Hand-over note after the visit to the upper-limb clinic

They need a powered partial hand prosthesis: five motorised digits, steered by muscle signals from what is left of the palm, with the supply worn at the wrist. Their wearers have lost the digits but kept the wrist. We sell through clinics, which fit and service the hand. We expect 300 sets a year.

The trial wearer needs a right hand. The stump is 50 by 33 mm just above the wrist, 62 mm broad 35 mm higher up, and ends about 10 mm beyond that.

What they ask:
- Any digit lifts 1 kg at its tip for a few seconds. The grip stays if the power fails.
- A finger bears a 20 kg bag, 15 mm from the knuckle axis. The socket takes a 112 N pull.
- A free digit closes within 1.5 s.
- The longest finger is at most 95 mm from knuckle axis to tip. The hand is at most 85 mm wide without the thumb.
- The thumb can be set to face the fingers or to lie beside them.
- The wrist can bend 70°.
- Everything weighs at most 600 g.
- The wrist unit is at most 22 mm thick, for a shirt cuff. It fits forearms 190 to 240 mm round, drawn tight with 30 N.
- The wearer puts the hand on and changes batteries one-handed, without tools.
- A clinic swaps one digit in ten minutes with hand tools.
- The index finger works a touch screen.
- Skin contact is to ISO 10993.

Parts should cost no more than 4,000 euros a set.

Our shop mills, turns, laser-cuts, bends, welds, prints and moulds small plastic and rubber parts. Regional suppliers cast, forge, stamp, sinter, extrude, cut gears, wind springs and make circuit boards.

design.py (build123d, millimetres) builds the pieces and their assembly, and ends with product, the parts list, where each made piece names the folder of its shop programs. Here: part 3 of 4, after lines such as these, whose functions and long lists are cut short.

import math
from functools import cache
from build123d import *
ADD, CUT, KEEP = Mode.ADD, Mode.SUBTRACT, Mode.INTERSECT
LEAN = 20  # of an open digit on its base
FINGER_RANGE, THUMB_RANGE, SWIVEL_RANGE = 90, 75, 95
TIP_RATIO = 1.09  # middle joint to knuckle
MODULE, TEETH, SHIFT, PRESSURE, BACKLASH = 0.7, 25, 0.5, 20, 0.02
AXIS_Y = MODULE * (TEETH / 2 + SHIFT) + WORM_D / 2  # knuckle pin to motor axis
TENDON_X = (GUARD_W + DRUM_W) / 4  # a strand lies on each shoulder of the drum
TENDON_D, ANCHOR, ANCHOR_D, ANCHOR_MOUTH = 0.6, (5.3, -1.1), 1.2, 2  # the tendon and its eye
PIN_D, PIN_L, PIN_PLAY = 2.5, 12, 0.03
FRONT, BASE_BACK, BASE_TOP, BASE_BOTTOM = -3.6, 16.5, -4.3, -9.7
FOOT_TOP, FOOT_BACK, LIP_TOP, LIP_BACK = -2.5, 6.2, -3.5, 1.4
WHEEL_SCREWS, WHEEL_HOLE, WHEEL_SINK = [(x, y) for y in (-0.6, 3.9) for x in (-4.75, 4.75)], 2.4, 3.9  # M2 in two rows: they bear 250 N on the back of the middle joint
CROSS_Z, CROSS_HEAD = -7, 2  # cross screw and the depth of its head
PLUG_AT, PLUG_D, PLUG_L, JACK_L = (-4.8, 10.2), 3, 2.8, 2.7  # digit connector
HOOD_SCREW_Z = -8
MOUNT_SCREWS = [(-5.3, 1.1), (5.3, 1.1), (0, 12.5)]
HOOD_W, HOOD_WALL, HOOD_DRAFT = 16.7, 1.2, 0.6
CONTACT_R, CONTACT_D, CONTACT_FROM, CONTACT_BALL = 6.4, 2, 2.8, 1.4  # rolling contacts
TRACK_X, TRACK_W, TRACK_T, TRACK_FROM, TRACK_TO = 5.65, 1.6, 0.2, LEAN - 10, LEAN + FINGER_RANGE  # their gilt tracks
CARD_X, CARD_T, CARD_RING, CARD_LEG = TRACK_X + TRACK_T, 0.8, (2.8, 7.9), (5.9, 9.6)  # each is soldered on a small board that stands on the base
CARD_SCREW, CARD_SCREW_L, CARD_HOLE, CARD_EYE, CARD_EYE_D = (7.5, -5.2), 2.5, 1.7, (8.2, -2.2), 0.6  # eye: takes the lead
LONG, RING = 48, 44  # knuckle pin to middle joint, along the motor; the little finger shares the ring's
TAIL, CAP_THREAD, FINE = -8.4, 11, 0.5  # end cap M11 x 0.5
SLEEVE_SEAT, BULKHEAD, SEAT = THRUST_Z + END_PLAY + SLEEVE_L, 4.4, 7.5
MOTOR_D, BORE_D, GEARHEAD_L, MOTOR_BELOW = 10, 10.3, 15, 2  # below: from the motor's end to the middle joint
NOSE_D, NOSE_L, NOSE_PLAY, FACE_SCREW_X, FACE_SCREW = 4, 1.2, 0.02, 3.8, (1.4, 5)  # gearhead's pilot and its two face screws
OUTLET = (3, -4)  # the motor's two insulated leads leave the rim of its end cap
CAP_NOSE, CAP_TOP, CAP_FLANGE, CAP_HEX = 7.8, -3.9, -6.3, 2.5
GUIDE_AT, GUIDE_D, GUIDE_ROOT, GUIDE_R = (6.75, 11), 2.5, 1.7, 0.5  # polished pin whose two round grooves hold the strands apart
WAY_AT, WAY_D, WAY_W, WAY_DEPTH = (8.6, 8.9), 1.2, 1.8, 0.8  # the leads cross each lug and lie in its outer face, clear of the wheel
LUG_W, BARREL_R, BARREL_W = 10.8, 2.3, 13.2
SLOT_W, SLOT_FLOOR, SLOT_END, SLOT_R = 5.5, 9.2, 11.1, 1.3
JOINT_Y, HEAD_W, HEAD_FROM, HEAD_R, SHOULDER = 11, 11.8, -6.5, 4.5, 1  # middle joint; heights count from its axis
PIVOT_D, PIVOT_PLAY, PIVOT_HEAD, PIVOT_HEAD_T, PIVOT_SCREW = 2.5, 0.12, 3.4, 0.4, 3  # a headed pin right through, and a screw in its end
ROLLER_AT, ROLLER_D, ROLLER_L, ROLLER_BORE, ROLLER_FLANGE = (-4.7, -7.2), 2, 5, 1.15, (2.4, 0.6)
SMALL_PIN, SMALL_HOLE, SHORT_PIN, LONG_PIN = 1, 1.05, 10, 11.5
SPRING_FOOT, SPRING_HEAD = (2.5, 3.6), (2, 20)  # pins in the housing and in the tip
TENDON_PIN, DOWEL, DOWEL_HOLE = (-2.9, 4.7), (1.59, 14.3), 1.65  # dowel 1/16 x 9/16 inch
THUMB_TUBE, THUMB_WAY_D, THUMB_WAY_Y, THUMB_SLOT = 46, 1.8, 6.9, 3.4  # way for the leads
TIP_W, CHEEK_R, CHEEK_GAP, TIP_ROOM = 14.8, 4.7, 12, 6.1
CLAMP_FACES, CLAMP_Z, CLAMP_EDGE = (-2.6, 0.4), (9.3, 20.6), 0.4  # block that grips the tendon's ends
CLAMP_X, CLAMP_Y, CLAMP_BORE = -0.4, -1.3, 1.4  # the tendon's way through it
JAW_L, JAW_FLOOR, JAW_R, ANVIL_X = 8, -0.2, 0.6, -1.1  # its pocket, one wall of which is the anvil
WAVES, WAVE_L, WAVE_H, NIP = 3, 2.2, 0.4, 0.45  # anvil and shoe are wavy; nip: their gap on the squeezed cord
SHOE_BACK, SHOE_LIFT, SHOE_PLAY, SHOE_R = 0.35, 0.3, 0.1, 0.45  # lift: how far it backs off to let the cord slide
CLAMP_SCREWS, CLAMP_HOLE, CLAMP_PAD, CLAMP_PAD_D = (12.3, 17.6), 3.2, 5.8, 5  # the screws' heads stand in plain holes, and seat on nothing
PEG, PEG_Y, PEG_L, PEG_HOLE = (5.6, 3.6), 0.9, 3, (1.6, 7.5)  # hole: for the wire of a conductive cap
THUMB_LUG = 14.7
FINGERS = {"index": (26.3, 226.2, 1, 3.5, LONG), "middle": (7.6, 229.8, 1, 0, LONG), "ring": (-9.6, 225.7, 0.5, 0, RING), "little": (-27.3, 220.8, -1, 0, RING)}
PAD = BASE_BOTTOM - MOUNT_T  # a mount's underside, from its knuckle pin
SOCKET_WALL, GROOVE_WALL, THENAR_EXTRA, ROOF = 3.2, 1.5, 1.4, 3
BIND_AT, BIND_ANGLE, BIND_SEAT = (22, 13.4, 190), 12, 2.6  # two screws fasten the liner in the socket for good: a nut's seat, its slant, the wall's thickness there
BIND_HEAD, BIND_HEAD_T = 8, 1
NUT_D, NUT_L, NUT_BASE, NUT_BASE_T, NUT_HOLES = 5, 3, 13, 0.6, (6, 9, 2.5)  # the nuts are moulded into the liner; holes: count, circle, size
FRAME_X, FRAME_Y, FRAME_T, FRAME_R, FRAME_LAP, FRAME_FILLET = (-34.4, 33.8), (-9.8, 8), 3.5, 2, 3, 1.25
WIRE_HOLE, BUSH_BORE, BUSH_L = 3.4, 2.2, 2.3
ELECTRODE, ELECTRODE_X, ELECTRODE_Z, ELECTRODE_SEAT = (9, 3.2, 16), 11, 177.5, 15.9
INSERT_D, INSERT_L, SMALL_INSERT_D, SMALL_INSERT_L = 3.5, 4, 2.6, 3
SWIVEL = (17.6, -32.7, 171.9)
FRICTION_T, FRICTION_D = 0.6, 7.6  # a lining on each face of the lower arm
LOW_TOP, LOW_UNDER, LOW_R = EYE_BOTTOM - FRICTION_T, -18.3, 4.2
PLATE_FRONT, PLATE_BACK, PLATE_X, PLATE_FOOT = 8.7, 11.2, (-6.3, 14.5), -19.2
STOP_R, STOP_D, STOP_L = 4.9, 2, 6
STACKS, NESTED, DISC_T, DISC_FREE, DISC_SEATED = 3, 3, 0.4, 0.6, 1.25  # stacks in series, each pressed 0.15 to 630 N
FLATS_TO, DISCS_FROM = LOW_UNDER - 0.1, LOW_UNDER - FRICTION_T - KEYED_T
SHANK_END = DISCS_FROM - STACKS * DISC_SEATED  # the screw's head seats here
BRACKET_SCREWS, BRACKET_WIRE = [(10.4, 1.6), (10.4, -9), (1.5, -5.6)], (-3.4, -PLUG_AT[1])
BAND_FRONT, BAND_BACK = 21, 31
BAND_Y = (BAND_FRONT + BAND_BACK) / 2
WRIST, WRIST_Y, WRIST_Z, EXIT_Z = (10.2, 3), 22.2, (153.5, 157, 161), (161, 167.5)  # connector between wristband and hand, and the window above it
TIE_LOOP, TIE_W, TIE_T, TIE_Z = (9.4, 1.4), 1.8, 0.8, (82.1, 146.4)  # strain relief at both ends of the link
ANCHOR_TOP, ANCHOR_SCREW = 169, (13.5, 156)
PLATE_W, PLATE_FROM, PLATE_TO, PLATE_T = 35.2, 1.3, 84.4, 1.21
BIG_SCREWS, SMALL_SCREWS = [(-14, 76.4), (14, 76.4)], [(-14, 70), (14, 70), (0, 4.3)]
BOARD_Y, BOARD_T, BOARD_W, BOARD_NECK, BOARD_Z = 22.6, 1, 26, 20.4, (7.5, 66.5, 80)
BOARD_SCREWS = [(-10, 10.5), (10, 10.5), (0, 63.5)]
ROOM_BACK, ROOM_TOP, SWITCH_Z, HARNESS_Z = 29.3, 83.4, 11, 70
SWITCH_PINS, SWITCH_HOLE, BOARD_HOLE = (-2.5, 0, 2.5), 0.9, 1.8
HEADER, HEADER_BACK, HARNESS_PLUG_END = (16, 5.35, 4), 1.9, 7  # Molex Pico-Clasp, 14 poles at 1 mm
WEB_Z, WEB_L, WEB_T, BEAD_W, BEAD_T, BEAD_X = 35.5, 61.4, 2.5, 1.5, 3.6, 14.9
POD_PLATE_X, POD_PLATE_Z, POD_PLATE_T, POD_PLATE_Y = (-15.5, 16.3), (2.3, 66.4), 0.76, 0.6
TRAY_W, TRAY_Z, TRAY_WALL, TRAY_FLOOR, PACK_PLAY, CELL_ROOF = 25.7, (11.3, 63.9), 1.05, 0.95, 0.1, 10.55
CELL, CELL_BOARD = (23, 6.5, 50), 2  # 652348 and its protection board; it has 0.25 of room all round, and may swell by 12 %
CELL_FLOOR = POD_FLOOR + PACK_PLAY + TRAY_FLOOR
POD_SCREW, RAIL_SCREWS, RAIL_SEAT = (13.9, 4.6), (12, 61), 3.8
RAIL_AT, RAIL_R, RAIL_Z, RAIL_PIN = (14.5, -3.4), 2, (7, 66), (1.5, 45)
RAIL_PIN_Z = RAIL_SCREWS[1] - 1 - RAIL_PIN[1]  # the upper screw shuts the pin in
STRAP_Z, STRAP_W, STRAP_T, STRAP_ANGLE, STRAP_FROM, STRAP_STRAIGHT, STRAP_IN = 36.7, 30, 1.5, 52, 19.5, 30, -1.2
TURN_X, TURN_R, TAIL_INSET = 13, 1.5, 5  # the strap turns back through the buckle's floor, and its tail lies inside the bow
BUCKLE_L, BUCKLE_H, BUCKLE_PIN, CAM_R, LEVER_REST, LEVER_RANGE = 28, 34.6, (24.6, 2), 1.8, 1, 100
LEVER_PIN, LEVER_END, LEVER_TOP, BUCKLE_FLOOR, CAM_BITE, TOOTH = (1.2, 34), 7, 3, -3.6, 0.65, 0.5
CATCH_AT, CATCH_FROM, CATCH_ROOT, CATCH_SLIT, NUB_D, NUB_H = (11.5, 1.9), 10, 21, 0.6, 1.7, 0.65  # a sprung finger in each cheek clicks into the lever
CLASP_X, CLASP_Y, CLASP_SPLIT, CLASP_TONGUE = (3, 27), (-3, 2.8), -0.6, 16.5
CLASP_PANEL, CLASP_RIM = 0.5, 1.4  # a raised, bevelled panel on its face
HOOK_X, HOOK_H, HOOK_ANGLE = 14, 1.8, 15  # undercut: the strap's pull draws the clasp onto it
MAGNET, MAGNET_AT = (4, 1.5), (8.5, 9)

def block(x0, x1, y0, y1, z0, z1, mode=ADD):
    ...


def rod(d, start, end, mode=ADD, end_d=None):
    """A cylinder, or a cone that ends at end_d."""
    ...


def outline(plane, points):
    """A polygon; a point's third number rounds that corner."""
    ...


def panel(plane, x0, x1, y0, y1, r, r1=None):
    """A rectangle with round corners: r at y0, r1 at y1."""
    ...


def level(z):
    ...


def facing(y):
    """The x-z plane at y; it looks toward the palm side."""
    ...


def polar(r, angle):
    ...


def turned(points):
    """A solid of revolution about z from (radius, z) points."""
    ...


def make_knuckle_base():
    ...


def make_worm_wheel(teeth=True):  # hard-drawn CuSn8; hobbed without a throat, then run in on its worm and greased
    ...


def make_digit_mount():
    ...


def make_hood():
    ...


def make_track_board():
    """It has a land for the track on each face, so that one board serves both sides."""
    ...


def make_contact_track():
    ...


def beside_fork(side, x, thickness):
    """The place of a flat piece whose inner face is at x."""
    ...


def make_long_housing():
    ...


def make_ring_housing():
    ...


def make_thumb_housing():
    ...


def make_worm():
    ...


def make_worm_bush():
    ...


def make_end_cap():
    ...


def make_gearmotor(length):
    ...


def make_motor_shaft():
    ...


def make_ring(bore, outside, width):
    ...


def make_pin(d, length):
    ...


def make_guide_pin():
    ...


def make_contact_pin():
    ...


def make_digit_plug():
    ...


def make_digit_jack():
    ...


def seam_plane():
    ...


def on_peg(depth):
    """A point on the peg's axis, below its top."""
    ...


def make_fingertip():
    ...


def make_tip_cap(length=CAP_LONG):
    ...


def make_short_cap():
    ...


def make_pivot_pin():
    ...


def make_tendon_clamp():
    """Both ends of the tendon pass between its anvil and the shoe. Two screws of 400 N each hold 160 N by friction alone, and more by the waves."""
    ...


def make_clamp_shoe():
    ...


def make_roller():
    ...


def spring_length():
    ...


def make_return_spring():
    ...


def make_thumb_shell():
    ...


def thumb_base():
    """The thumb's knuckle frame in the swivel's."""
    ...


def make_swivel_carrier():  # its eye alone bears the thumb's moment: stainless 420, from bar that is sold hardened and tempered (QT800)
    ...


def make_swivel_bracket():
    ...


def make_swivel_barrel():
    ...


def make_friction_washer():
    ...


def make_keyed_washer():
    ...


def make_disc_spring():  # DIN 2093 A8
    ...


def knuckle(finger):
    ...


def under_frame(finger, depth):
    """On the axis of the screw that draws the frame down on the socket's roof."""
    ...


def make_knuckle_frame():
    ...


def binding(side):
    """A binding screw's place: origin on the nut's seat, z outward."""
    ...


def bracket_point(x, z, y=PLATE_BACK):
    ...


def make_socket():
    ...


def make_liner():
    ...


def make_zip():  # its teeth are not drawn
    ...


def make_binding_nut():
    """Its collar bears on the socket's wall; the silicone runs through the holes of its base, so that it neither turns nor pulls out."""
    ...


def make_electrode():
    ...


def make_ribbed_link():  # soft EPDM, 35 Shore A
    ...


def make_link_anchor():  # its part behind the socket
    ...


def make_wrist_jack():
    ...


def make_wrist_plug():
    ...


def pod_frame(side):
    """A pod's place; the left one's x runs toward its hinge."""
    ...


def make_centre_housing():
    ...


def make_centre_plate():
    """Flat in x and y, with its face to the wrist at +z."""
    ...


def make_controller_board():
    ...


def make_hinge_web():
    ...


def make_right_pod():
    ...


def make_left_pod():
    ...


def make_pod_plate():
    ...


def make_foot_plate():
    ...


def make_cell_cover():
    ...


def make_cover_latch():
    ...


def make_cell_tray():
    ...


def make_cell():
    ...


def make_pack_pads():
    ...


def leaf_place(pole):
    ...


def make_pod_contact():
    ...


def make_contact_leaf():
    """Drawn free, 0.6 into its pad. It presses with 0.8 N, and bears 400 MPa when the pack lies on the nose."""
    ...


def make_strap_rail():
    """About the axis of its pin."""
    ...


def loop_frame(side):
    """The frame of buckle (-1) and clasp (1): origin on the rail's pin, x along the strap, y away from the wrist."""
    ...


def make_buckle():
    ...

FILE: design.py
def make_buckle_lever():
    (x, y), bite, half, end = BUCKLE_PIN, STRAP_IN + STRAP_T - CAM_BITE, STRAP_W / 2 + 0.2, LEVER_END
    with BuildPart() as lever:
        with BuildSketch():
            with Locations((x, y + 0.05)):
                Circle(CAM_R - 0.2)
            Polygon((x - 1.3, y - 0.5), (x - 0.5, bite), (x - 0.2, bite), (x, bite + TOOTH), (x + 0.4, bite), (x + 0.7, bite), (x + 1.3, y - 0.5), align=None)  # toothed cam, past centre
            add(outline(Plane.XY, [(end, LEVER_REST), (CATCH_AT[0] + 2, LEVER_REST), (x, y - 0.2), (x, y + CAM_R - 0.25), (end + 1.5, LEVER_TOP),
                                   (end - 1.4, LEVER_TOP + 1.5, 0.55), (end - 2, LEVER_TOP + 0.5, 0.55), (end, LEVER_TOP - 0.5)]))
        extrude(amount=half, both=True)
        rod(LEVER_PIN[0] + 0.2, (x, y, -20), (x, y, 20), CUT)
        for s in (-1, 1):
            rod(NUB_D - 0.2, (*CATCH_AT, s * half), (*CATCH_AT, s * (half - NUB_H + 0.1)), CUT, NUB_D - 2 * NUB_H)
        with BuildSketch(facing(y + 0.6)):  # thumb dimple
            with Locations((16.5, 0)):
                Ellipse(4, 9.5)
        extrude(amount=3, dir=(0, 1, 0), mode=CUT)
    return lever.part


def clasp_tongue(play=0):
    """The tongue of the clasp's base from the side, with the hook across its end."""
    lean, (inner, _), split = math.tan(math.radians(HOOK_ANGLE)), CLASP_Y, CLASP_SPLIT
    top, end = split + HOOK_H + play, CLASP_TONGUE + 2 * play
    return outline(Plane.XY, [(0, -RAIL_R - 9 * play), (CLASP_X[0], inner - 9 * play), (end + (top - inner) * lean, inner - 9 * play, 1), (end, top, 0.5),
                              (HOOK_X - (top - split) * lean, top), (HOOK_X, split), (0, split)])


def magnet_seats(way):
    d, t = MAGNET
    for s in (-1, 1):
        rod(d + 0.2, (MAGNET_AT[0], CLASP_SPLIT, s * MAGNET_AT[1]), (MAGNET_AT[0], CLASP_SPLIT + way * t, s * MAGNET_AT[1]), CUT)


def make_clasp_base():
    with BuildPart() as base:
        extrude(clasp_tongue(), STRAP_W / 2 + 0.3, both=True)
        rod(2 * RAIL_R, (0, 0, -STRAP_W / 2 - 0.3), (0, 0, STRAP_W / 2 + 0.3))
        rod(RAIL_PIN[0] + 0.6, (0, 0, -20), (0, 0, 20), CUT)
        magnet_seats(-1)
    return base.part


def make_clasp():
    """It carries the strap's end. Magnets draw it onto the base's hook, and one hand lifts it off."""
    with BuildPart() as clasp:
        block(*CLASP_X, *CLASP_Y, -BUCKLE_H / 2, BUCKLE_H / 2)
        fillet(clasp.edges(), 1.2)
        half = BUCKLE_H / 2 - CLASP_RIM
        extrude(panel(facing(CLASP_Y[1]), CLASP_X[0] + CLASP_RIM, CLASP_X[1] - CLASP_RIM, -half, half, 1), CLASP_PANEL, dir=(0, 1, 0), taper=45)
        block(STRAP_FROM, BUCKLE_L, STRAP_IN - 0.05, STRAP_IN + STRAP_T + 0.05, -STRAP_W / 2 - 0.2, STRAP_W / 2 + 0.2, CUT)
        extrude(clasp_tongue(0.2), STRAP_W / 2 + 0.55, both=True, mode=CUT)
        magnet_seats(1)
    return clasp.part


def strap_radius():
    """Inside radius of the strap's bow."""
    return (loop_frame(1) * Pos(STRAP_STRAIGHT, STRAP_IN)).position.X / math.sin(math.radians(STRAP_ANGLE))


def strap_tail():
    """Where the tail begins to curve, its outer radius, and the angle at which it meets the bow."""
    gap = 2 * TURN_R
    return STRAP_STRAIGHT + math.sqrt(TAIL_INSET ** 2 - (TAIL_INSET - gap) ** 2), strap_radius() - TAIL_INSET - 0.2, math.degrees(math.acos(1 - gap / TAIL_INSET))


def make_strap():
    at = lambda side, x, y: tuple((loop_frame(side) * Pos(x, y)).position)[:2]
    sag = lambda r: r * (1 - math.cos(math.radians(STRAP_ANGLE)))
    tail_x, tail_r, tail_angle = strap_tail()
    ends = []
    with BuildPart() as strap:
        with BuildSketch(level(STRAP_Z)):
            with BuildLine():
                for t in (0, STRAP_T):  # its two faces, from the clasp to the tail's end
                    y, under = STRAP_IN + t, STRAP_IN - 2 * TURN_R - t
                    on_tail = lambda angle: at(-1, *(c + v for c, v in zip((tail_x, under + t - tail_r), polar(tail_r - t, 90 - angle))))
                    Line(at(1, STRAP_FROM, y), at(1, STRAP_STRAIGHT, y))
                    ThreePointArc(at(1, STRAP_STRAIGHT, y), (0, at(1, STRAP_STRAIGHT, y)[1] - sag(strap_radius() + t)), at(-1, STRAP_STRAIGHT, y))
                    Line(at(-1, STRAP_STRAIGHT, y), at(-1, TURN_X, y))
                    ThreePointArc(at(-1, TURN_X, y), at(-1, TURN_X - TURN_R - t, STRAP_IN - TURN_R), at(-1, TURN_X, under))
                    Line(at(-1, TURN_X, under), on_tail(0))
                    ThreePointArc(on_tail(0), on_tail(tail_angle / 2), on_tail(tail_angle))
                    ends.append((at(1, STRAP_FROM, y), on_tail(tail_angle)))
                for a, b in zip(*ends):
                    Line(a, b)
            make_face()
        extrude(amount=STRAP_W / 2, both=True)
    return strap.part


# ---- Standard parts

def make_screw(d, length, head_d, head_h, key, style="cap"):
    """Origin under the head (countersunk: on its top), shank toward -z."""
    r, head = d / 2, head_d / 2
    top = {"cap": [(head, 0), (head, head_h * 0.9), (head - head_h * 0.1, head_h), (0, head_h)], "pan": [(head, 0), (head, head_h * 0.4), (head * 0.6, head_h), (0, head_h)],
           "sunk": [(r, r - head), (head, 0), (0, 0)]}[style]
    with BuildPart() as screw:
        turned([(0, -length), (r * 0.75, -length), (r, -length + r / 4), *([] if style == "sunk" else [(r, 0)]), *top])
        with BuildSketch(level(0 if style == "sunk" else head_h)):
            RegularPolygon(key / 2, 6, major_radius=False)
        extrude(amount=-max(0.55 * head_h, 0.5), mode=CUT)
    return screw.part


def make_switch_body():
    with BuildPart() as body:
        block(-4.25, 4.25, -1.85, 1.85, 0, 3.5)
        block(-2.1, 2.1, -0.85, 0.85, 2.5, 3.5, CUT)
        for x in SWITCH_PINS:
            block(x - 0.3, x + 0.3, -0.2, 0.2, -1.6, 0)
    return body.part


def make_switch_lever():
    with BuildPart() as lever:
        block(-2, 0, -0.75, 0.75, 2.55, 8.5)
    return lever.part


def make_harness_socket():
    w, length, h = HEADER
    with BuildPart() as header:
        block(-w / 2, w / 2, 0, length, 0, h)
        block(-w / 2 + 0.5, w / 2 - 0.5, 1, length, 0.5, h - 0.5, CUT)
    return header.part


def make_harness_plug():
    w, length, h = HEADER
    with BuildPart() as plug:
        block(-w / 2 + 0.5, w / 2 - 0.5, 1, length, 0.5, h - 0.5)
        block(-w / 2 + 0.5, w / 2 - 0.5, length, HARNESS_PLUG_END, 0.1, h)
    return plug.part


def make_cable_tie():
    """Drawn tight round the harness; its head is too thick for the duct."""
    w, t = TIE_LOOP
    with BuildPart() as tie:
        with BuildSketch():
            SlotOverall(w + 2 * TIE_T, t + 2 * TIE_T)
            SlotOverall(w, t, mode=CUT)
        extrude(amount=TIE_W / 2, both=True)
        block(-1.6, 1.6, t / 2 + TIE_T / 2, t / 2 + 2.8, -1.2, 1.2)
    return tie.part


def make_magnet():
    with BuildPart() as magnet:
        rod(MAGNET[0], (0, 0, 0), (0, 0, MAGNET[1]))
    return magnet.part


def aim(at, way):
    """A place at a point, with z along a direction."""
    return Plane(at, z_dir=way).location


if __name__ == "__main__":
    DIGITS = [*FINGERS, "thumb"]

    swivel = Pos(SWIVEL)
    base = {**{f: knuckle(f) for f in FINGERS}, "thumb": swivel * thumb_base()}
    phalanx = {d: base[d] * Rot(LEAN, 0, 0) for d in DIGITS}
    drive = {d: phalanx[d] * Pos(0, AXIS_Y) for d in DIGITS}
    joint = {f: phalanx[f] * Pos(0, JOINT_Y, FINGERS[f][4]) for f in FINGERS}
    across = lambda y, z, length=0: aim((-length / 2, y, z), (1, 0, 0))
    spring_way = (Vector(0, *SPRING_HEAD) - Vector(0, *SPRING_FOOT)).normalized()
    spring_from = Vector(0, *SPRING_FOOT) + spring_way * SMALL_PIN / 2
    board = Plane((0, BOARD_Y, 0), x_dir=(-1, 0, 0), z_dir=(0, 1, 0)).location
    toward_wrist, SIDES = (0, -1, 0), (1, -1)

    knuckle_base, worm_wheel, digit_mount, hood, track = make_knuckle_base(), make_worm_wheel(), make_digit_mount(), make_hood(), make_contact_track()
    long_housing, worm, end_cap, shaft, long_motor = make_long_housing(), make_worm(), make_end_cap(), make_motor_shaft(), make_gearmotor(LONG)
    ring_housing, ring_motor = make_ring_housing(), make_gearmotor(RING)
    fingertip, cap, pivot, roller, spring = make_fingertip(), make_tip_cap(), make_pivot_pin(), make_roller(), make_return_spring()
    worm_bush, clamp, shoe, guide_pin, lining = make_worm_bush(), make_tendon_clamp(), make_clamp_shoe(), make_guide_pin(), make_friction_washer()
    knuckle_pin, short_pin, long_pin, dowel = make_pin(PIN_D, PIN_L), make_pin(SMALL_PIN, SHORT_PIN), make_pin(SMALL_PIN, LONG_PIN), make_pin(*DOWEL)
    contact, plug, jack, electrode = make_contact_pin(), make_digit_plug(), make_digit_jack(), make_electrode()
    web, cover, latch, cell, rail = make_hinge_web(), make_cell_cover(), make_cover_latch(), make_cell(), make_strap_rail()
    pod_plate, foot_plate = make_pod_plate(), make_foot_plate()
    plate_seats = (pod_frame(1) * facing(POD_PLATE_Y + POD_PLATE_T).location, pod_frame(-1) * Rot(0, 0, 180) * facing(-POD_PLATE_Y).location)
    tray, pads, pod_contact, rail_pin = make_cell_tray(), make_pack_pads(), make_pod_contact(), make_pin(*RAIL_PIN)
    magnet, binding_nut, leaf, card = make_magnet(), make_binding_nut(), make_contact_leaf(), make_track_board()
    small_sunk, cross_screw, small_cap = make_screw(1.6, 5, 3.1, 0.9, 0.9, "sunk"), make_screw(2, 8, 3.8, 2, 1.5), make_screw(1.6, 4, 3, 1.6, 1.5)
    mount_screw, bracket_screw, anchor_screw = make_screw(2, 5, 4.5, 1.2, 1.3, "sunk"), make_screw(2.5, 6, 5.6, 1.5, 1.5, "sunk"), make_screw(2.5, 8, 4.7, 1.4, 1.5, "pan")
    plate_screw, tapping_screw = make_screw(2.5, 4, 5.3, 0.6, 1.3), make_screw(1.6, 5, 3, 1.3, 1, "pan")
    rail_screw, bush = make_screw(1.6, 8, 3, 1.3, 1, "pan"), make_ring(BUSH_BORE, WIRE_HOLE - 0.05, BUSH_L)
    face_screw, wheel_screw, track_screw = make_screw(*FACE_SCREW, 2, 0.8, 0.9), make_screw(2, 6, 3.8, 1.2, 1.5, "sunk"), make_screw(1.6, CARD_SCREW_L, 3, 0.3, 0.9)
    pivot_screw, frame_screw = make_screw(1.6, PIVOT_SCREW, PIVOT_HEAD, PIVOT_HEAD_T, 0.9), make_screw(3, 6, 5.7, 1.65, 2, "pan")
    binding_screw = make_screw(3, 5, BIND_HEAD, BIND_HEAD_T, 2, "pan")
    header = board * Pos(0, HARNESS_Z - HEADER_BACK, BOARD_T)
    insert, small_insert = make_ring(2.5, INSERT_D, INSERT_L), make_ring(1.6, SMALL_INSERT_D, SMALL_INSERT_L)
    disc, tie, harness_y = make_disc_spring(), make_cable_tie(), BOARD_Y + BOARD_T + HEADER[2] / 2
    stack = lambda k, way: [aim((0, 0, DISCS_FROM - (k + 0.5) * DISC_SEATED - way * ((NESTED - 1) * DISC_T + DISC_FREE) / 2 + way * n * DISC_T), (0, 0, way))
                            for n in range(NESTED)][::-way]
    on_magnet = lambda s: loop_frame(1) * Pos(MAGNET_AT[0], CLASP_SPLIT, s * MAGNET_AT[1])

    assembly = Compound(children=[
        make_socket(),  # Socket-1
        make_liner(),  # Liner-1
        make_zip(),  # Zip-1
        *[binding(s).location * binding_nut for s in SIDES],  # Binding nut
        *[binding(s).location * Pos(0, 0, BIND_SEAT) * binding_screw for s in SIDES],  # Binding screw
        make_knuckle_frame(),  # Knuckle frame-1
        *[aim(under_frame(f, ROOF), (0, 0, -1)) * frame_screw for f in FINGERS],  # Frame screw
        *[Pos(s * ELECTRODE_X, ELECTRODE_SEAT, ELECTRODE_Z) * electrode for s in SIDES],  # Electrode
        *[base[f] * Pos(*PLUG_AT, PAD - FRAME_T) * bush for f in FINGERS],  # Cable bush
        aim(bracket_point(*BRACKET_WIRE), toward_wrist) * bush,  # Cable bush-5
        *[base[f] * digit_mount for f in FINGERS],  # Digit mount
        *[base[f] * Pos(x, y, BASE_BOTTOM - 0.05) * mount_screw for f in FINGERS for x, y in MOUNT_SCREWS],  # Mount screw
        *[base[d] * Pos(*PLUG_AT, BASE_BOTTOM) * jack for d in DIGITS],  # Digit jack
        *[base[d] * Pos(*PLUG_AT, BASE_BOTTOM) * plug for d in DIGITS],  # Digit plug
        *[base[d] * knuckle_base for d in DIGITS],  # Knuckle base
        *[base[d] * aim((0, FRONT + CROSS_HEAD, CROSS_Z), (0, -1, 0)) * cross_screw for d in DIGITS],  # Cross screw
        *[base[d] * worm_wheel for d in DIGITS],  # Worm wheel
        *[base[d] * Pos(x, y, FOOT_TOP - 0.05) * wheel_screw for d in DIGITS for x, y in WHEEL_SCREWS],  # Wheel screw
        *[base[d] * hood for d in DIGITS],  # Hood
        *[base[d] * aim((0, BASE_BACK + HOOD_WALL, HOOD_SCREW_Z), (0, 1, 0)) * small_cap for d in DIGITS],  # Hood screw
        *[base[d] * beside_fork(s, CARD_X, CARD_T) * card for d in DIGITS for s in SIDES],  # Track board
        *[base[d] * beside_fork(s, TRACK_X, TRACK_T) * track for d in DIGITS for s in SIDES],  # Contact track
        *[base[d] * aim((s * (CARD_X + CARD_T), *CARD_SCREW), (s, 0, 0)) * track_screw for d in DIGITS for s in SIDES],  # Track screw
        *[phalanx[f] * long_housing for f in ("index", "middle")],  # Long housing
        *[phalanx[f] * ring_housing for f in ("ring", "little")],  # Ring housing
        phalanx["thumb"] * make_thumb_housing(),  # Thumb housing-1
        phalanx["thumb"] * make_thumb_shell(),  # Thumb shell-1
        *[phalanx[d] * across(0, 0, PIN_L) * knuckle_pin for d in DIGITS],  # Knuckle pin
        *[phalanx[d] * aim((0, CONTACT_R, 0), (s, 0, 0)) * contact for d in DIGITS for s in SIDES],  # Contact pin
        *[drive[d] * long_motor for d in ("index", "middle", "thumb")],  # Long motor
        *[drive[d] * shaft for d in ("index", "middle", "thumb")],  # Long motor shaft
        *[drive[d] * ring_motor for d in ("ring", "little")],  # Ring motor
        *[drive[d] * shaft for d in ("ring", "little")],  # Ring motor shaft
        *[drive[d] * worm for d in DIGITS],  # Worm
        *[drive[d] * aim((s * FACE_SCREW_X, 0, BULKHEAD), (0, 0, -1)) * face_screw for d in DIGITS for s in SIDES],  # Motor screw
        *[drive[d] * aim((0, 0, s * SLEEVE_SEAT), (0, 0, -s)) * worm_bush for d in DIGITS for s in SIDES],  # Worm bush
        *[drive[d] * end_cap for d in DIGITS],  # End cap
        *[phalanx[f] * aim((0, *GUIDE_AT), (-1, 0, 0)) * guide_pin for f in FINGERS],  # Guide pin
        *[joint[f] * across(*ROLLER_AT) * roller for f in FINGERS],  # Roller
        *[joint[f] * across(*ROLLER_AT, SHORT_PIN) * short_pin for f in FINGERS],  # Roller pin
        *[joint[f] * across(*SPRING_FOOT, LONG_PIN) * long_pin for f in FINGERS],  # Spring foot pin
        *[joint[f] * aim((-TIP_W / 2, 0, 0), (-1, 0, 0)) * pivot for f in FINGERS],  # Pivot pin
        *[joint[f] * aim((TIP_W / 2 - PIVOT_HEAD_T, 0, 0), (1, 0, 0)) * pivot_screw for f in FINGERS],  # Pivot screw
        *[joint[f] * fingertip for f in FINGERS],  # Fingertip
        *[joint[f] * across(*TENDON_PIN, DOWEL[1]) * dowel for f in FINGERS],  # Tendon pin
        *[joint[f] * clamp for f in FINGERS],  # Tendon clamp
        *[joint[f] * shoe for f in FINGERS],  # Clamp shoe
        *[joint[f] * aim((SHOE_BACK + 4, CLAMP_Y, z), (1, 0, 0)) * small_cap for f in FINGERS for z in CLAMP_SCREWS],  # Clamp screw
        *[joint[f] * across(*SPRING_HEAD, SHORT_PIN) * short_pin for f in FINGERS],  # Spring head pin
        *[joint[f] * aim(spring_from, spring_way) * spring for f in FINGERS],  # Return spring
        joint["index"] * seam_plane().location * cap,  # Conductive cap-1
        *[joint[f] * seam_plane().location * cap for f in ("middle", "ring")],  # Tip cap
        joint["little"] * seam_plane().location * make_short_cap(),  # Short cap-1
        swivel * make_swivel_bracket(),  # Swivel bracket-1
        *[aim(bracket_point(x, z, PLATE_FRONT + 0.05), toward_wrist) * bracket_screw for x, z in BRACKET_SCREWS],  # Bracket screw
        swivel * Pos(0, STOP_R, LOW_UNDER + 0.2) * make_pin(STOP_D, STOP_L),  # Stop pin-1
        swivel * make_swivel_carrier(),  # Swivel carrier-1
        swivel * make_swivel_barrel(),  # Swivel barrel-1
        *[swivel * Pos(0, 0, z) * lining for z in (LOW_TOP, LOW_UNDER - FRICTION_T)],  # Friction washer
        swivel * Pos(0, 0, DISCS_FROM) * make_keyed_washer(),  # Keyed washer-1
        *[swivel * place * disc for k in range(STACKS) for place in stack(k, 1 if k % 2 else -1)],  # Disc spring
        swivel * aim((0, 0, SHANK_END), (0, 0, -1)) * make_screw(2.5, 6, 6, 0.9, 1.5),  # Friction screw-1
        *[aim(bracket_point(x, z, PLATE_BACK + INSERT_L), toward_wrist) * insert for x, z in BRACKET_SCREWS],  # Insert
        *[aim((s * ANCHOR_SCREW[0], BAND_FRONT + 0.2 - INSERT_L, ANCHOR_SCREW[1]), (0, 1, 0)) * insert for s in SIDES],  # Insert
        *[aim((x, BAND_FRONT + INSERT_L, z), toward_wrist) * insert for x, z in BIG_SCREWS],  # Insert
        *[aim((x, BAND_FRONT + SMALL_INSERT_L, z), toward_wrist) * small_insert for x, z in SMALL_SCREWS],  # Small insert
        Pos(0, WRIST_Y) * make_wrist_jack(),  # Wrist jack-1
        Pos(0, WRIST_Y) * make_wrist_plug(),  # Wrist plug-1
        make_link_anchor(),  # Link anchor-1
        *[aim((s * ANCHOR_SCREW[0], BAND_FRONT + 5.2, ANCHOR_SCREW[1]), (0, 1, 0)) * anchor_screw for s in SIDES],  # Anchor screw
        make_ribbed_link(),  # Ribbed link-1
        make_centre_housing(),  # Centre housing-1
        board * make_controller_board(),  # Controller board-1
        board * Pos(0, SWITCH_Z, BOARD_T) * make_switch_body(),  # Power switch-1
        board * Pos(0, SWITCH_Z, BOARD_T) * make_switch_lever(),  # Power switch lever-1
        header * make_harness_socket(),  # Harness socket-1
        header * make_harness_plug(),  # Harness plug-1
        Pos(0, harness_y, TIE_Z[0]) * tie,  # Cable tie-1
        Pos(0, BAND_Y, TIE_Z[1]) * Rot(0, 0, 180) * tie,  # Cable tie-2
        *[aim((x, BOARD_Y, z), toward_wrist) * tapping_screw for x, z in BOARD_SCREWS],  # Board screw
        facing(BAND_FRONT).location * make_centre_plate(),  # Centre plate-1
        *[aim((x, BAND_FRONT - PLATE_T, z), toward_wrist) * plate_screw for x, z in BIG_SCREWS],  # Large plate screw
        *[aim((x, BAND_FRONT - PLATE_T + 0.05, z), toward_wrist) * small_sunk for x, z in SMALL_SCREWS],  # Small plate screw
        *[Pos(0, 0, WEB_Z) * Rot(0, 90 - 90 * s, 0) * web for s in SIDES],  # Hinge web
        pod_frame(1) * make_right_pod(),  # Right pod-1
        pod_frame(-1) * make_left_pod(),  # Left pod-1
        *[place * pod_plate for place in plate_seats],  # Pod plate
        *[place * foot_plate for place in plate_seats],  # Foot plate
        *[pod_frame(s) * aim((s * POD_SCREW[0], POD_PLATE_Y, POD_SCREW[1]), toward_wrist) * tapping_screw for s in SIDES],  # Pod screw
        *[pod_frame(s) * pod_contact for s in SIDES],  # Pod contact
        *[pod_frame(s) * leaf_place(pole) * leaf for s in SIDES for pole in SIDES],  # Contact leaf
        *[pod_frame(s) * tray for s in SIDES],  # Cell tray
        *[pod_frame(s) * Pos(0, CELL_FLOOR, (sum(TRAY_Z) - CELL[2]) / 2) * cell for s in SIDES],  # Cell
        *[pod_frame(s) * pads for s in SIDES],  # Pack pads
        *[pod_frame(s) * cover for s in SIDES],  # Cell cover
        *[pod_frame(s) * latch for s in SIDES],  # Cover latch
        *[pod_frame(s) * Pos(s * RAIL_AT[0], RAIL_AT[1]) * rail for s in SIDES],  # Strap rail
        *[pod_frame(s) * aim((s * RAIL_AT[0], RAIL_SEAT, z), (0, 1, 0)) * rail_screw for s in SIDES for z in RAIL_SCREWS],  # Rail screw
        *[pod_frame(s) * Pos(s * RAIL_AT[0], RAIL_AT[1], RAIL_PIN_Z) * rail_pin for s in SIDES],  # Rail pin
        loop_frame(1) * make_clasp_base(),  # Clasp base-1
        loop_frame(1) * make_clasp(),  # Clasp-1
        *[on_magnet(s) * aim((0, 0, 0), (0, way, 0)) * magnet for way in (-1, 1) for s in SIDES],  # Magnet
        loop_frame(-1) * make_buckle(),  # Buckle-1
        loop_frame(-1) * make_buckle_lever(),  # Buckle lever-1
        loop_frame(-1) * Pos(*BUCKLE_PIN, -LEVER_PIN[1] / 2) * make_pin(*LEVER_PIN),  # Lever pin-1
        make_strap(),  # Strap-1
    ])

    # ---- The product

    def point(frame, *xyz):
        return [round(v, 3) for v in (frame * Pos(*xyz)).position]

    def way(frame, *xyz):
        return [round(v, 5) for v in (frame * Pos(*xyz)).position - frame.position]

    def made(folder, material, finish, **more):
        return {"folder": folder, "material": material, "finish": finish, **more}

    def bought(name, finish, grams=None, **more):
        return {"bought": name, "finish": finish, **({"grams": grams} if grams else {}), **more}

    def thread(male, d, pitch, z0, z1, y=0, x=0):
        return {"male": male, "d": d, "pitch": pitch, "from": [x, y, z0], "to": [x, y, z1]}

    def put(*copies, frame=Location(), towards=(0, 0, 1), travel=12):
        return {"put": list(copies), "from": way(frame, *towards), "travel": travel}

    def lead(d, finish, *stations):
        """A cable through (body, frame, point) stations; each is passed in the direction of its neighbours."""
        places = [Vector(point(frame, *xyz)) for _, frame, xyz in stations]
        runs = [(b - a).normalized() for a, b in zip(places, places[1:])]
        heads = [(a + b).normalized() for a, b in zip([runs[0], *runs], [*runs, runs[-1]])]
        return {"d": d, "finish": finish, "through": [[body, list(p), [round(v, 4) for v in h]] for (body, *_), p, h in zip(stations, places, heads)]}

    def pair(lean, *stations, plus="red pvc"):
        """A motor's two cores, side by side."""
        moved = lambda s: [(body, frame, Vector(xyz) + Vector(0.3, 0.2 * lean) * s) for body, frame, xyz in stations]
        return [lead(0.6, plus, *moved(1)), lead(0.6, "black pvc", *moved(-1))]

    ALLOY, BLACK, BRIGHT, STEEL, PLASTIC = "aluminium 7075-T6", "black anodised", "aluminium", "stainless steel", "#1c1c1d plastic"
    number = {d: k + 1 for k, d in enumerate(DIGITS)}
    housing_of = dict(zip(DIGITS, ("Long housing-1", "Long housing-2", "Ring housing-1", "Ring housing-2", "Thumb housing-1")))
    motor_of = dict(zip(DIGITS, ("Long motor-1", "Long motor-2", "Ring motor-1", "Ring motor-2", "Long motor-3")))
    shaft_of = {d: motor_of[d].replace("-", " shaft-") for d in DIGITS}
    cap_of = dict(zip(FINGERS, ("Conductive cap-1", "Tip cap-1", "Tip cap-2", "Short cap-1")))
    one = lambda name, d: f"{name}-{number[d]}"
    some = lambda name, d, count=2: [f"{name}-{(number[d] - 1) * count + k + 1}" for k in range(count)]
    copies = lambda name, first, last: [f"{name}-{k}" for k in range(first, last + 1)]
    carried_by = {d: "thumb carrier" if d == "thumb" else "socket" for d in DIGITS}
    cap_thread = [thread(False, CAP_THREAD, FINE, TAIL, CAP_FLANGE + 0.7, AXIS_Y)]

    pieces = {
        "Socket": made("socket", "PETG", "#111113 paint"),
        "Liner": made("liner", "silicone", "#2a2a2c rubber"),
        "Knuckle frame": made("knuckle_frame", ALLOY, BRIGHT),
        "Digit mount": made("digit_mount", ALLOY, BRIGHT),
        "Knuckle base": made("knuckle_base", ALLOY, BRIGHT),
        "Worm wheel": made("worm_wheel", "phosphor bronze", "bronze"),
        "Hood": made("hood", "PC-ABS", PLASTIC),
        "Track board": made("track_board", "FR4", "black"),
        "Contact track": made("contact_track", "phosphor bronze", "gold"),
        **{name: made(name.lower().replace(" ", "_"), ALLOY, BLACK, threads=cap_thread) for name in ("Long housing", "Ring housing", "Thumb housing")},
        "Thumb shell": made("thumb_shell", "PA6-GF30", PLASTIC),
        "Worm": made("worm", "stainless steel 420", STEEL),
        "End cap": made("end_cap", ALLOY, BRIGHT, threads=[thread(True, CAP_THREAD, FINE, TAIL, CAP_FLANGE)]),
        "Roller": made("roller", "stainless steel 303", STEEL),
        "Worm bush": made("worm_bush", "phosphor bronze", "bronze"),
        "Pivot pin": made("pivot_pin", "stainless steel 303", "blackened steel"),
        "Guide pin": made("guide_pin", "stainless steel 303", STEEL),
        "Tendon clamp": made("tendon_clamp", ALLOY, BLACK),
        "Clamp shoe": made("clamp_shoe", ALLOY, BRIGHT),
        "Fingertip": made("fingertip", "PA6-GF30", PLASTIC),
        "Return spring": made("return_spring", "stainless steel 304", STEEL),
        "Conductive cap": made("tip_cap", "rubber NBR", "#a9a9ab rubber"),  # filled with nickel-coated graphite
        "Tip cap": made("tip_cap", "rubber NBR", "#1f1f20 rubber"),
        "Short cap": made("short_cap", "rubber NBR", "#1f1f20 rubber"),
        "Swivel bracket": made("swivel_bracket", ALLOY, BRIGHT),
        "Swivel carrier": made("swivel_carrier", "stainless steel 420", STEEL),
        "Swivel barrel": made("swivel_barrel", "stainless steel 420", STEEL),
        "Friction washer": made("friction_washer", "phenolic laminate", "#4a2f1e plastic"),
        "Keyed washer": made("keyed_washer", "stainless spring steel 301", STEEL),
        "Link anchor": made("link_anchor", "ASA", PLASTIC),
        "Ribbed link": made("ribbed_link", "rubber EPDM", "#1f1f20 rubber"),
        "Centre housing": made("centre_housing", "PC-ABS", "#242425 plastic"),
        "Controller board": made("controller_board", "FR4", "green"),
        "Centre plate": made("centre_plate", "stainless steel 304", STEEL),
        "Hinge web": made("hinge_web", "rubber EPDM", "#151516 rubber"),
        "Right pod": made("right_pod", "PC-ABS", PLASTIC),
        "Left pod": made("left_pod", "PC-ABS", PLASTIC),
        "Pod plate": made("pod_plate", "stainless steel 304", "blackened steel"),
        "Foot plate": made("foot_plate", "stainless steel 304", STEEL),
        "Cell cover": made("cell_cover", "PC-ABS", "#77777a plastic"),
        "Cell tray": made("cell_tray", "PC-ABS", "#77777a plastic"),
        "Cover latch": made("cover_latch", "PETG", PLASTIC),
        "Strap rail": made("strap_rail", "ASA", PLASTIC),
        "Clasp base": made("clasp_base", "ASA", PLASTIC),
        "Clasp": made("clasp", "ASA", "#2a2a2e plastic"),
        "Buckle": made("buckle", "ASA", PLASTIC),
        "Buckle lever": made("buckle_lever", "ASA", "#121213 plastic"),
        "Strap": made("strap", "fabric", "#1b1b1c fabric"),
        "Electrode": bought("remote myoelectrode with preamplifier, 3.3 V 1 mA, three titanium contacts", "dark grey plastic", 1.5),
        "Digit jack": bought("concentric two-pole micro connector, flanged jack with sprung contacts, 3 mm, 2 A", "black plastic", 0.05),
        "Digit plug": bought("concentric two-pole micro connector, flanged plug, 3 mm, 2 A", "black plastic", 0.05),
        "Contact pin": bought("sprung rolling-ball contact pin in an insulating sleeve, 2 x 3.3, side tag, gilt, 2 A", "gold", 0.05),  # drawn pressed 0.4 in
        "Wrist jack": bought("keyed micro strip connector, jack, 14 poles in two rows at 1.27, 3 A each", "black plastic", 0.25),
        "Wrist plug": bought("keyed micro strip connector, latching plug, 14 poles in two rows at 1.27, 3 A each", "black plastic", 0.2),
        "Zip": bought("closed-end coil zip with a locking slider, 33 long, polyester tape", "black fabric", 0.5, material="fabric"),
        "Binding nut": bought("mould-in nut M3 x 3 on a perforated base 13 x 0.6, stainless", STEEL, 0.7, threads=[thread(False, 3, 0.5, -NUT_L, 0)]),
        "Binding screw": bought("binding screw M3 x 5, low head 8 with hexagon socket, stainless", STEEL, 0.5, threads=[thread(True, 3, 0.5, 0, -5)]),
        "Magnet": bought("neodymium disc magnet 4 x 1.5, N52, nickel plated, 4 N", "nickel", 0.14),
        "Disc spring": bought("disc spring DIN 2093 A, 8 x 4.2 x 0.4, 210 N", "phosphated, dark grey", 0.11, material="spring steel 51CrV4", flexible=True),
        "Power switch": bought("sealed short-pin slide switch, one pole, 50 V 0.5 A", "zinc steel", 0.24),
        "Power switch lever": bought("sealed short-pin slide switch, one pole, 50 V 0.5 A", "black plastic", 0.04),
        "Cell": bought("lithium polymer pouch cell 652348, 3.7 V, 800 mAh, 10 C, 50 long with protection board and thermistor", "silver foil", 16),
        "Pod contact": bought("battery connector, block with two sprung leaves, gilt, 6 A", "black plastic", 0.1),
        "Contact leaf": bought("battery connector, block with two sprung leaves, gilt, 6 A", "gold", 0.06, material="phosphor bronze", flexible=True),
        "Pack pads": bought("battery connector, plate with three pads, gilt, 6 A", "gold", 0.1),
        "Harness socket": bought("Molex Pico-Clasp side-entry header 202396-1407, 14 poles, 2 A each", "white plastic", 0.35),
        "Harness plug": bought("Molex Pico-Clasp keyed plug with latch, 14 poles, 2 A each", "white plastic", 0.2),
        "Cable tie": bought("miniature cable tie 1.8 x 71, nylon, 36 N", "black plastic", 0.06),
        "Tendon pin": bought("hardened dowel pin 1/16 x 9/16 inch, stainless 440C", STEEL, 0.22),
        "Stop pin": bought("hardened dowel pin 2 m6 x 6, steel, ISO 8734", "steel", 0.15),
        **{name: bought(f"ground stainless rod {d:g} h8, cut to {length:g}", STEEL, round(d * d * length / 160, 2))
           for name, (d, length) in (("Spring foot pin", (SMALL_PIN, LONG_PIN)), ("Rail pin", RAIL_PIN), ("Lever pin", LEVER_PIN))},
        "Knuckle pin": bought("hardened dowel pin 2.5 m6 x 12, stainless, ISO 8734", STEEL, 0.46),
        "Roller pin": bought("coiled spring pin ISO 8750 1 x 10, stainless", STEEL, 0.05),
        "Friction screw": bought("wafer head socket screw M2.5 x 6, head 6 x 0.9, stainless", STEEL, 0.38, threads=[thread(True, 2.5, 0.45, 0, -6)]),
        "Pivot screw": bought("wafer head socket screw M1.6 x 3, head 3.4 x 0.4, stainless", STEEL, 0.07, threads=[thread(True, 1.6, 0.35, 0, -PIVOT_SCREW)]),
        "Motor screw": bought("cheese head socket screw M1.4 x 5, head 2 x 0.8, stainless", STEEL, 0.07, threads=[thread(True, FACE_SCREW[0], 0.3, 0, -FACE_SCREW[1])]),
        "Track screw": bought("wafer head socket screw M1.6 x 2.5, head 3 x 0.3, stainless", STEEL, 0.05, threads=[thread(True, 1.6, 0.35, 0, -CARD_SCREW_L)]),
        "Wheel screw": bought("countersunk hexalobular screw ISO 14581 M2 x 6, A2-70", STEEL, 0.16, threads=[thread(True, 2, 0.4, -1, -6)]),
        "Cable bush": bought("nylon cable bush 3.35 x 2.2 x 2.3", "black plastic", 0.01),
        "Large plate screw": bought("wafer head socket screw M2.5 x 4, stainless", STEEL, 0.25, threads=[thread(True, 2.5, 0.45, 0, -4)]),
        "Small plate screw": bought("countersunk socket screw M1.6 x 5, stainless", STEEL, 0.09, threads=[thread(True, 1.6, 0.35, -0.8, -5)]),
        "Insert": bought("knurled brass heat-set insert M2.5 x 4", "brass", 0.16, threads=[thread(False, 2.5, 0.45, 0, INSERT_L)]),
        "Small insert": bought("knurled brass heat-set insert M1.6 x 3", "brass", 0.08, threads=[thread(False, 1.6, 0.35, 0, SMALL_INSERT_L)]),
        **{name: bought(standard, STEEL) for name, standard in {
            "Mount screw": "ISO10642 M2x5", "Cross screw": "ISO4762 M2x8", "Hood screw": "ISO4762 M1.6x4", "Bracket screw": "ISO10642 M2.5x6",
            "Frame screw": "ISO7380 M3x6", "Anchor screw": "ISO7380 M2.5x8", "Board screw": "TAPPING 1.6x5", "Pod screw": "TAPPING 1.6x5",
            "Rail screw": "TAPPING 1.6x8", "Clamp screw": "ISO4762 M1.6x4", "Spring head pin": "ISO2338 1x10"}.items()},
    }
    motors = {"Long motor": (LONG, 3.4, 17), "Ring motor": (RING, 4.6, 15.5)}  # phalanx, ohms, grams
    for name, (length, ohms, grams) in motors.items():
        unit = f"coreless DC gear motor 10 x {length - MOTOR_BELOW - SEAT:g}, 7.4 V short-time duty, {ohms:g} ohm, 3.3 mN m/A, 64:1 planetary gearhead for 25000 rpm, flying leads"
        pieces[name] = bought(unit, STEEL, grams, threads=[thread(False, FACE_SCREW[0], 0.3, SEAT, SEAT + 2.6, x=s * FACE_SCREW_X) for s in SIDES])
        pieces[name + " shaft"] = bought(unit, "steel", 0.4)

    # The wrist is the wearer's own axis: the ribbed link and the hinge webs bend on the arm. Here socket and wristband are one body
    discs = copies("Disc spring", 1, STACKS * NESTED)
    bodies = {"socket": ["Socket-1"], "switch": ["Power switch lever-1"],
              "clasp": ["Clasp base-1", "Clasp-1", *copies("Magnet", 1, 4)], "buckle": ["Buckle-1", "Lever pin-1", "Strap-1"], "buckle lever": ["Buckle lever-1"],
              "thumb carrier": ["Swivel carrier-1", "Swivel barrel-1", "Keyed washer-1", *discs, "Friction screw-1",
                                *some("Wheel screw", "thumb", 4), *[c for n in ("Track board", "Contact track", "Track screw") for c in some(n, "thumb")],
                                *[one(n, "thumb") for n in ("Digit jack", "Digit plug", "Knuckle base", "Cross screw", "Worm wheel", "Hood", "Hood screw")]]}
    joints = [{"name": "thumb swivel", "type": "hinge", "on": "socket", "moves": "thumb carrier", "at": list(SWIVEL), "axis": [0, 0, -1],
               "range": [0, SWIVEL_RANGE], "holds_by": ["Friction washer-1", "Swivel carrier-1"]},
              {"name": "power switch", "type": "slide", "on": "socket", "moves": "switch", "at": point(board, 0, SWITCH_Z, 4), "axis": way(board, 1, 0, 0),
               "range": [0, 2], "holds_by": ["Power switch-1", "Power switch lever-1"]},
              *[{"name": f"{loop} swing", "type": "hinge", "on": "socket", "moves": loop, "at": point(loop_frame(s), 0, 0, 0), "axis": [0, 0, 1], "slack": True}
                for loop, s in zip(("clasp", "buckle"), SIDES)],
              {"name": "buckle lever", "type": "hinge", "on": "buckle", "moves": "buckle lever", "at": point(loop_frame(-1), *BUCKLE_PIN, 0),
               "axis": way(loop_frame(-1), 0, 0, -1), "range": [0, LEVER_RANGE], "holds_by": ["Strap-1", "Buckle lever-1"],
               "after": {"upper catch": 4, "lower catch": 4}}]  # the cam is past centre on the strap, and the two catches click into the shut lever
    cheek = STRAP_W / 2 + 0.4
    limbs = [{"name": name, "of": "Buckle-1", "box": [[CATCH_FROM - 0.3, LEVER_REST - 0.4, min(s * (cheek - 1), s * 18)], [CATCH_ROOT, 5, max(s * (cheek - 1), s * 18)]],
              "at": point(loop_frame(-1), CATCH_ROOT, CATCH_AT[1], s * (cheek + BUCKLE_H / 2) / 2), "axis": way(loop_frame(-1), 0, s, 0), "range": [0, 4]}
             for name, s in zip(("lower catch", "upper catch"), SIDES)]
    stops = [*[{"joint": "thumb swivel", "at": end, "between": ["Swivel carrier-1", "Stop pin-1"]} for end in (0, SWIVEL_RANGE)],
             *[{"joint": "buckle lever", "at": end, "between": ["Buckle lever-1", "Buckle-1"]} for end in (0, LEVER_RANGE)]]
    # Every machine screw is set with threadlocker; joins name it only where nothing else keeps the setting
    joins = [["Knuckle frame-1", "Socket-1", "glue"], ["Thumb shell-1", "Thumb housing-1", "glue"],
             ["Stop pin-1", "Swivel bracket-1", "glue"], ["Friction screw-1", "Swivel barrel-1", "glue"],
             ["Strap-1", "Clasp-1", "glue"], ["Lever pin-1", "Buckle-1", "glue"], ["Magnet-1", "Magnet-3", "magnet"], ["Magnet-2", "Magnet-4", "magnet"],
             *[[f"Magnet-{k}", "Clasp base-1" if k < 3 else "Clasp-1", "glue"] for k in range(1, 5)],
             ["Zip-1", "Liner-1", "sew"], *[["Liner-1", c, "overmould"] for c in copies("Binding nut", 1, 2)], ["Wrist jack-1", "Socket-1", "glue"],
             ["Power switch-1", "Controller board-1", "solder"], ["Harness socket-1", "Controller board-1", "solder"],
             ["Cable bush-5", "Swivel bracket-1", "glue"], *[[c, "Knuckle frame-1", "glue"] for c in copies("Cable bush", 1, 4)],
             *[["Ribbed link-1", c, how] for c in ("Link anchor-1", "Centre housing-1") for how in ("snap", "glue")],  # over the barb, and sealed with rubber adhesive
             ["Harness plug-1", "Harness socket-1", "snap"], ["Wrist plug-1", "Wrist jack-1", "snap"],  # the board plug's own latch is not drawn
             *[[c, "Socket-1", "press"] for c in copies("Insert", 1, 5)],  # inserts are melted in on their knurls
             *[[c, "Centre housing-1", "press"] for c in copies("Insert", 6, 7) + copies("Small insert", 1, 3)]]
    couples, springs, drives, cables, finger_steps = [], [], [], [], {}

    for d in DIGITS:
        b, p, housing = base[d], phalanx[d], housing_of[d]
        length, closed = (LONG, THUMB_RANGE) if d == "thumb" else (FINGERS[d][4], FINGER_RANGE)
        bodies[d] = [housing, motor_of[d], *some("Motor screw", d), *some("Contact pin", d), *some("Worm bush", d), one("Knuckle pin", d), one("End cap", d)]
        bodies[f"{d} worm"] = [one("Worm", d), shaft_of[d]]
        joints += [{"name": f"{d} knuckle", "type": "hinge", "on": carried_by[d], "moves": d, "at": point(b, 0, 0, 0), "axis": way(b, 1, 0, 0), "range": [0, closed]},
                   {"name": f"{d} worm", "type": "hinge", "on": d, "moves": f"{d} worm", "at": point(drive[d], 0, 0, 0), "axis": way(p, 0, 0, 1)}]
        couples.append({"follows": f"{d} worm", "drive": f"{d} knuckle", "ratio": TEETH, "between": [one("Worm", d), one("Worm wheel", d)]})
        stops += [{"joint": f"{d} knuckle", "at": end, "between": [housing, one(name, d)]} for end, name in ((0, "Knuckle base"), (closed, "Worm wheel"))]
        # 3.3 mN m/A x 64 x 25, with 73 % in the gearhead and 30 % in the worm, gives 1.16 N m an ampere, and 78 degrees a second on 7.4 V.
        # Rated: the current at which the winding sheds 0.7 or 0.6 W. Peak: the controller's limit, 1.3 A for a finger that lifts alone and 1.15 A for the thumb.
        rated, peak = {"ring": (0.42, 1.5), "little": (0.42, 1.5), "thumb": (0.53, 1.33)}.get(d, (0.53, 1.5))
        drives.append({"joint": f"{d} knuckle", "by": [motor_of[d], shaft_of[d]], "rated": rated, "peak": peak, "speed": 78})
        upper_bush, lower_bush = some("Worm bush", d)
        joins += [[one("Knuckle pin", d), housing, "press"],
                  [upper_bush, housing, "glue"], [lower_bush, one("End cap", d), "glue"],  # retaining compound
                  [one("End cap", d), housing, "glue"],  # threadlocker, once the worm's end play is set
                  [one("Digit plug", d), one("Knuckle base", d), "glue"], [one("Digit jack", d), "Swivel carrier-1" if d == "thumb" else one("Digit mount", d), "glue"],
                  *[[c, housing, "glue"] for c in some("Contact pin", d)],
                  *[[c, under, "solder"] for c, under in zip(some("Contact track", d), some("Track board", d))]]
        from_tail = dict(frame=p, towards=(0, 0, -1), travel=20)
        steps = [put(housing), put(upper_bush, **from_tail), put(motor_of[d], shaft_of[d], frame=p, travel=60), put(*some("Motor screw", d), **from_tail),
                 put(one("Worm", d), **from_tail), {"group": f"{d} end cap", "steps": [put(one("End cap", d)), put(lower_bush, frame=p, travel=5)]},
                 put(f"@{d} end cap", **from_tail), *[put(c, frame=p, towards=(s, 0, 0), travel=6) for c, s in zip(some("Contact pin", d), SIDES)]]
        last = []
        if d == "thumb":
            bodies[d].append("Thumb shell-1")
            steps.append(put("Thumb shell-1", frame=p, travel=45))
        else:
            j, tip = joint[d], one("Fingertip", d)
            bodies[d] += [one(n, d) for n in ("Pivot pin", "Pivot screw", "Guide pin", "Roller", "Roller pin", "Spring foot pin")]
            bodies[f"{d} tip"] = [tip, cap_of[d], *some("Clamp screw", d), *[one(n, d) for n in ("Tendon pin", "Tendon clamp", "Clamp shoe", "Spring head pin", "Return spring")]]
            joints.append({"name": f"{d} middle joint", "type": "hinge", "on": d, "moves": f"{d} tip", "at": point(j, 0, 0, 0), "axis": way(j, 1, 0, 0),
                           "range": [0, FINGER_RANGE * TIP_RATIO]})
            # 9.5 mm of tendon. The mean ratio: it is 1.35 at the start and 1.05 at the end, so the tip runs up to 2 degrees ahead
            couples.append({"follows": f"{d} middle joint", "drive": f"{d} knuckle", "ratio": TIP_RATIO, "cable": True})
            stops.append({"joint": f"{d} middle joint", "at": 0, "between": [tip, housing]})
            springs.append({"copy": one("Return spring", d), "from": [d, point(j, *spring_from)], "to": [f"{d} tip", point(j, *(spring_from + spring_way * spring_length()))]})
            joins += [[cap_of[d], tip, "glue"], *[[one(n, d), housing, "press"] for n in ("Pivot pin", "Roller pin")],
                      *[[one(n, d), housing, "glue"] for n in ("Guide pin", "Spring foot pin")], *[[one(n, d), tip, "glue"] for n in ("Tendon pin", "Spring head pin")]]
            from_side = dict(frame=p, towards=(1, 0, 0), travel=16)
            steps += [put(one("Roller", d), frame=p, towards=(0, -1, 0)), put(*[one(n, d) for n in ("Guide pin", "Roller pin", "Spring foot pin")], **from_side)]
            # The tendon is threaded through wheel, housing and clamp before the tip goes on. Its ends turn back behind the clamp and are knotted together
            # in the tip's mouth; there they are pulled taut, at assembly or later, with the finger open on its stops and the two screws slack
            last = [{"group": f"{d} tip", "steps": [
                        put(tip), put(cap_of[d], frame=j * seam_plane().location),
                        {"group": f"{d} clamp", "steps": [put(one("Tendon clamp", d)), put(one("Clamp shoe", d), frame=p, towards=(0, -1, 0), travel=5)]},
                        put(f"@{d} clamp", frame=p, towards=(0, 0, -1), travel=26), put(*some("Clamp screw", d), **from_side),
                        put(one("Return spring", d), frame=j, towards=-spring_way, travel=20), put(one("Spring head pin", d), one("Tendon pin", d), **from_side)]},
                    put(f"@{d} tip", frame=p), put(one("Pivot pin", d), frame=p, towards=(-1, 0, 0), travel=16), put(one("Pivot screw", d), **from_side)]
            r, (pin_y, pin_z), (low, high), behind = TENDON_D / 2, TENDON_PIN, CLAMP_Z, CLAMP_FACES[1] + 0.5
            for s in SIDES:  # the tendon: pre-stretched UHMWPE braid, looped through the wheel's eye; behind guide pin and roller, over the tendon pin
                in_housing = [(d, p, (s * TENDON_X, 6.2, 3.8)), (d, p, (s * TENDON_X, GUIDE_AT[0] + GUIDE_ROOT / 2 + r, GUIDE_AT[1])), (d, p, (s * 1.8, 7.8, 19)),
                              (d, j, (s * 0.45, ROLLER_AT[0] + ROLLER_D / 2 + r, ROLLER_AT[1]))]
                in_tip = [(s * 0.35, pin_y - DOWEL[0] / 2 - r, pin_z + 0.2), (CLAMP_X + s * 0.2, CLAMP_Y + s * 0.2 - 0.2, low - 0.3),
                          *[(ANVIL_X + NIP / 2, CLAMP_Y + s * r, z) for z in (low + 2, high - 2)], (CLAMP_X - 0.3, CLAMP_Y + s * r, high + 0.2),
                          (-1.5 + s * r, 0, high + 1.1), (-2.3 + s * r, behind, high), (-2.3 + s * r, behind, high - 3), (-2.3 + s * r, behind, low - 1)]
                cables.append(lead(TENDON_D, "black braided cord", (carried_by[d], b, (s * TENDON_X, ANCHOR[0], ANCHOR[1] + r)), *in_housing,
                                   *[(f"{d} tip", j, xyz) for xyz in in_tip]))
        if d == "index":  # the conductive cap is earthed by a wire to the spring, and by another from the spring's foot to the motor's case
            cables.append(lead(0.4, "black pvc", *[(f"{d} tip", j, xyz) for xyz in ((0.6, SPRING_HEAD[0] + 0.3, SPRING_HEAD[1] + 0.6), on_peg(PEG_HOLE[1] - 1), on_peg(0))]))
            cables.append(lead(0.4, "black pvc", *[(d, j, xyz) for xyz in ((1, SPRING_FOOT[0], SPRING_FOOT[1] - 0.6), (1.2, 3, 1.2), (1.4, 4.4, -MOTOR_BELOW))]))
        for s in SIDES:  # motor to contact pins, and tracks to the digit's plug
            (u, v), (way_y, way_z), face, end = OUTLET, WAY_AT, LUG_W / 2 - WAY_DEPTH / 2, length - MOTOR_BELOW
            if d == "thumb":
                down = [(2.2, 8.4, end + 0.6), (1, 7.8, end + 0.1), (0.6, 7.7, end - 3), (0.5, 7.7, 19), *[(0.4, THUMB_WAY_Y, z) for z in (THUMB_LUG + 0.5, SLOT_END)], (1.6, 8, way_z + 0.3)]
            else:
                down = [(3.3, 8.9, end - 1.2), (3.3, 8.9, end - 5), (3.3, 8.9, 17), (3.3, 8.8, 12), (3.4, 8.7, way_z + 0.7)]
            in_lug = [(face - 0.9, way_y, way_z), (face, way_y - 0.3, way_z - 1.2), (face, (way_y + CONTACT_R) / 2, way_z / 2), (face, CONTACT_R + 0.2, CONTACT_D / 2)]  # potted
            cables.append(lead(0.5, "black pvc", *[(d, p, (s * x, y, z)) for x, y, z in [(u, AXIS_Y + v, end - 0.1), *down, *in_lug]]))
            # A bight in each track's lead lets the board be taken off and laid aside, which frees the phalanx
            from_eye = [(CARD_X, *CARD_EYE), (4.6, 7.5, -1.6), (3.8, 7.2, -2.6), (4.4, 8.2, -3.4), (5.1, 9.4, -3.9)]
            crossing = [(5.1, 10.7, -5.1), (3.5, 11.9, -5.7), (0, 12.4, -5.6), (-3.4, 11.2, -5.7)] if s > 0 else [(-5.2, 10.1, -5.4)]
            cables.append(lead(0.5, "black pvc", *[(carried_by[d], b, xyz) for xyz in [*[(s * x, y, z) for x, y, z in from_eye], *crossing,
                                                                                       (PLUG_AT[0] + s * 0.4, PLUG_AT[1], BASE_BOTTOM + PLUG_L)]]))
        tracks = []
        for s, board_copy, track_copy, screw_copy in zip(SIDES, *[some(name, d) for name in ("Track board", "Contact track", "Track screw")]):
            outside, group = dict(frame=b, towards=(s, 0, 0), travel=6), track_copy.lower()
            tracks += [{"group": group, "steps": [put(board_copy), put(track_copy, frame=b, towards=(-s, 0, 0), travel=3)]}, put(f"@{group}", **outside), put(screw_copy, **outside)]
        finger_steps[d] = [
            {"group": d, "steps": [
                put(one("Knuckle base", d)), put(one("Digit plug", d), frame=b, towards=(0, 0, -1)),
                put(one("Worm wheel", d), frame=b, travel=15), put(*some("Wheel screw", d, 4), frame=b, travel=20),
                {"group": f"{d} phalanx", "steps": steps}, put(f"@{d} phalanx", frame=p, towards=(0, 1, 0), travel=25),
                put(one("Knuckle pin", d), frame=b, towards=(1, 0, 0), travel=16), *last,
                *tracks,
                put(one("Hood", d), frame=b, towards=(0, 1, 0), travel=28), put(one("Hood screw", d), frame=b, towards=(0, 1, 0))]},
            put(f"@{d}", frame=b, travel=40), put(one("Cross screw", d), frame=b, towards=(0, -1, 0))]

    # Supply: two 3.7 V packs in series give VBAT, 7.4 V and 5.8 A peak, through fuse F1 and the MOSFET Q1, which the power switch turns on: off, it cuts all drives.
    # U7 makes 3.3 V, 60 mA, for the controller U6, the radio U8, the watchdog U9 and both electrodes.
    # Motors on MOSFET bridges with DRV8701 gate drivers: index U1, middle U2, ring U3, little U4, thumb U5. Each gives dead time, cuts peaks over 1.6 A by itself and trips on a short.
    # U6 reads the currents, holds each to a mean of 1.15 A, or 1.3 A for a finger that lifts alone, by PWM at 100 kHz, and stops each motor at its stall; if U6 hangs, U9 resets it within 0.3 s, and the bridges turn off. There are no brakes or encoders.
    # To program U6, a jig meets six bare pads: 3.3 V, ground, SWDIO, SWCLK, RESET, and HOLD, which lengthens U9's wait to 60 s.
    # Each motor's pair runs from J3 up the link to the wrist connector, to its digit jack, and on by plug, track boards, tracks and contact pins.
    # The electrodes reach U6's analogue inputs the same way.
    here = Location()
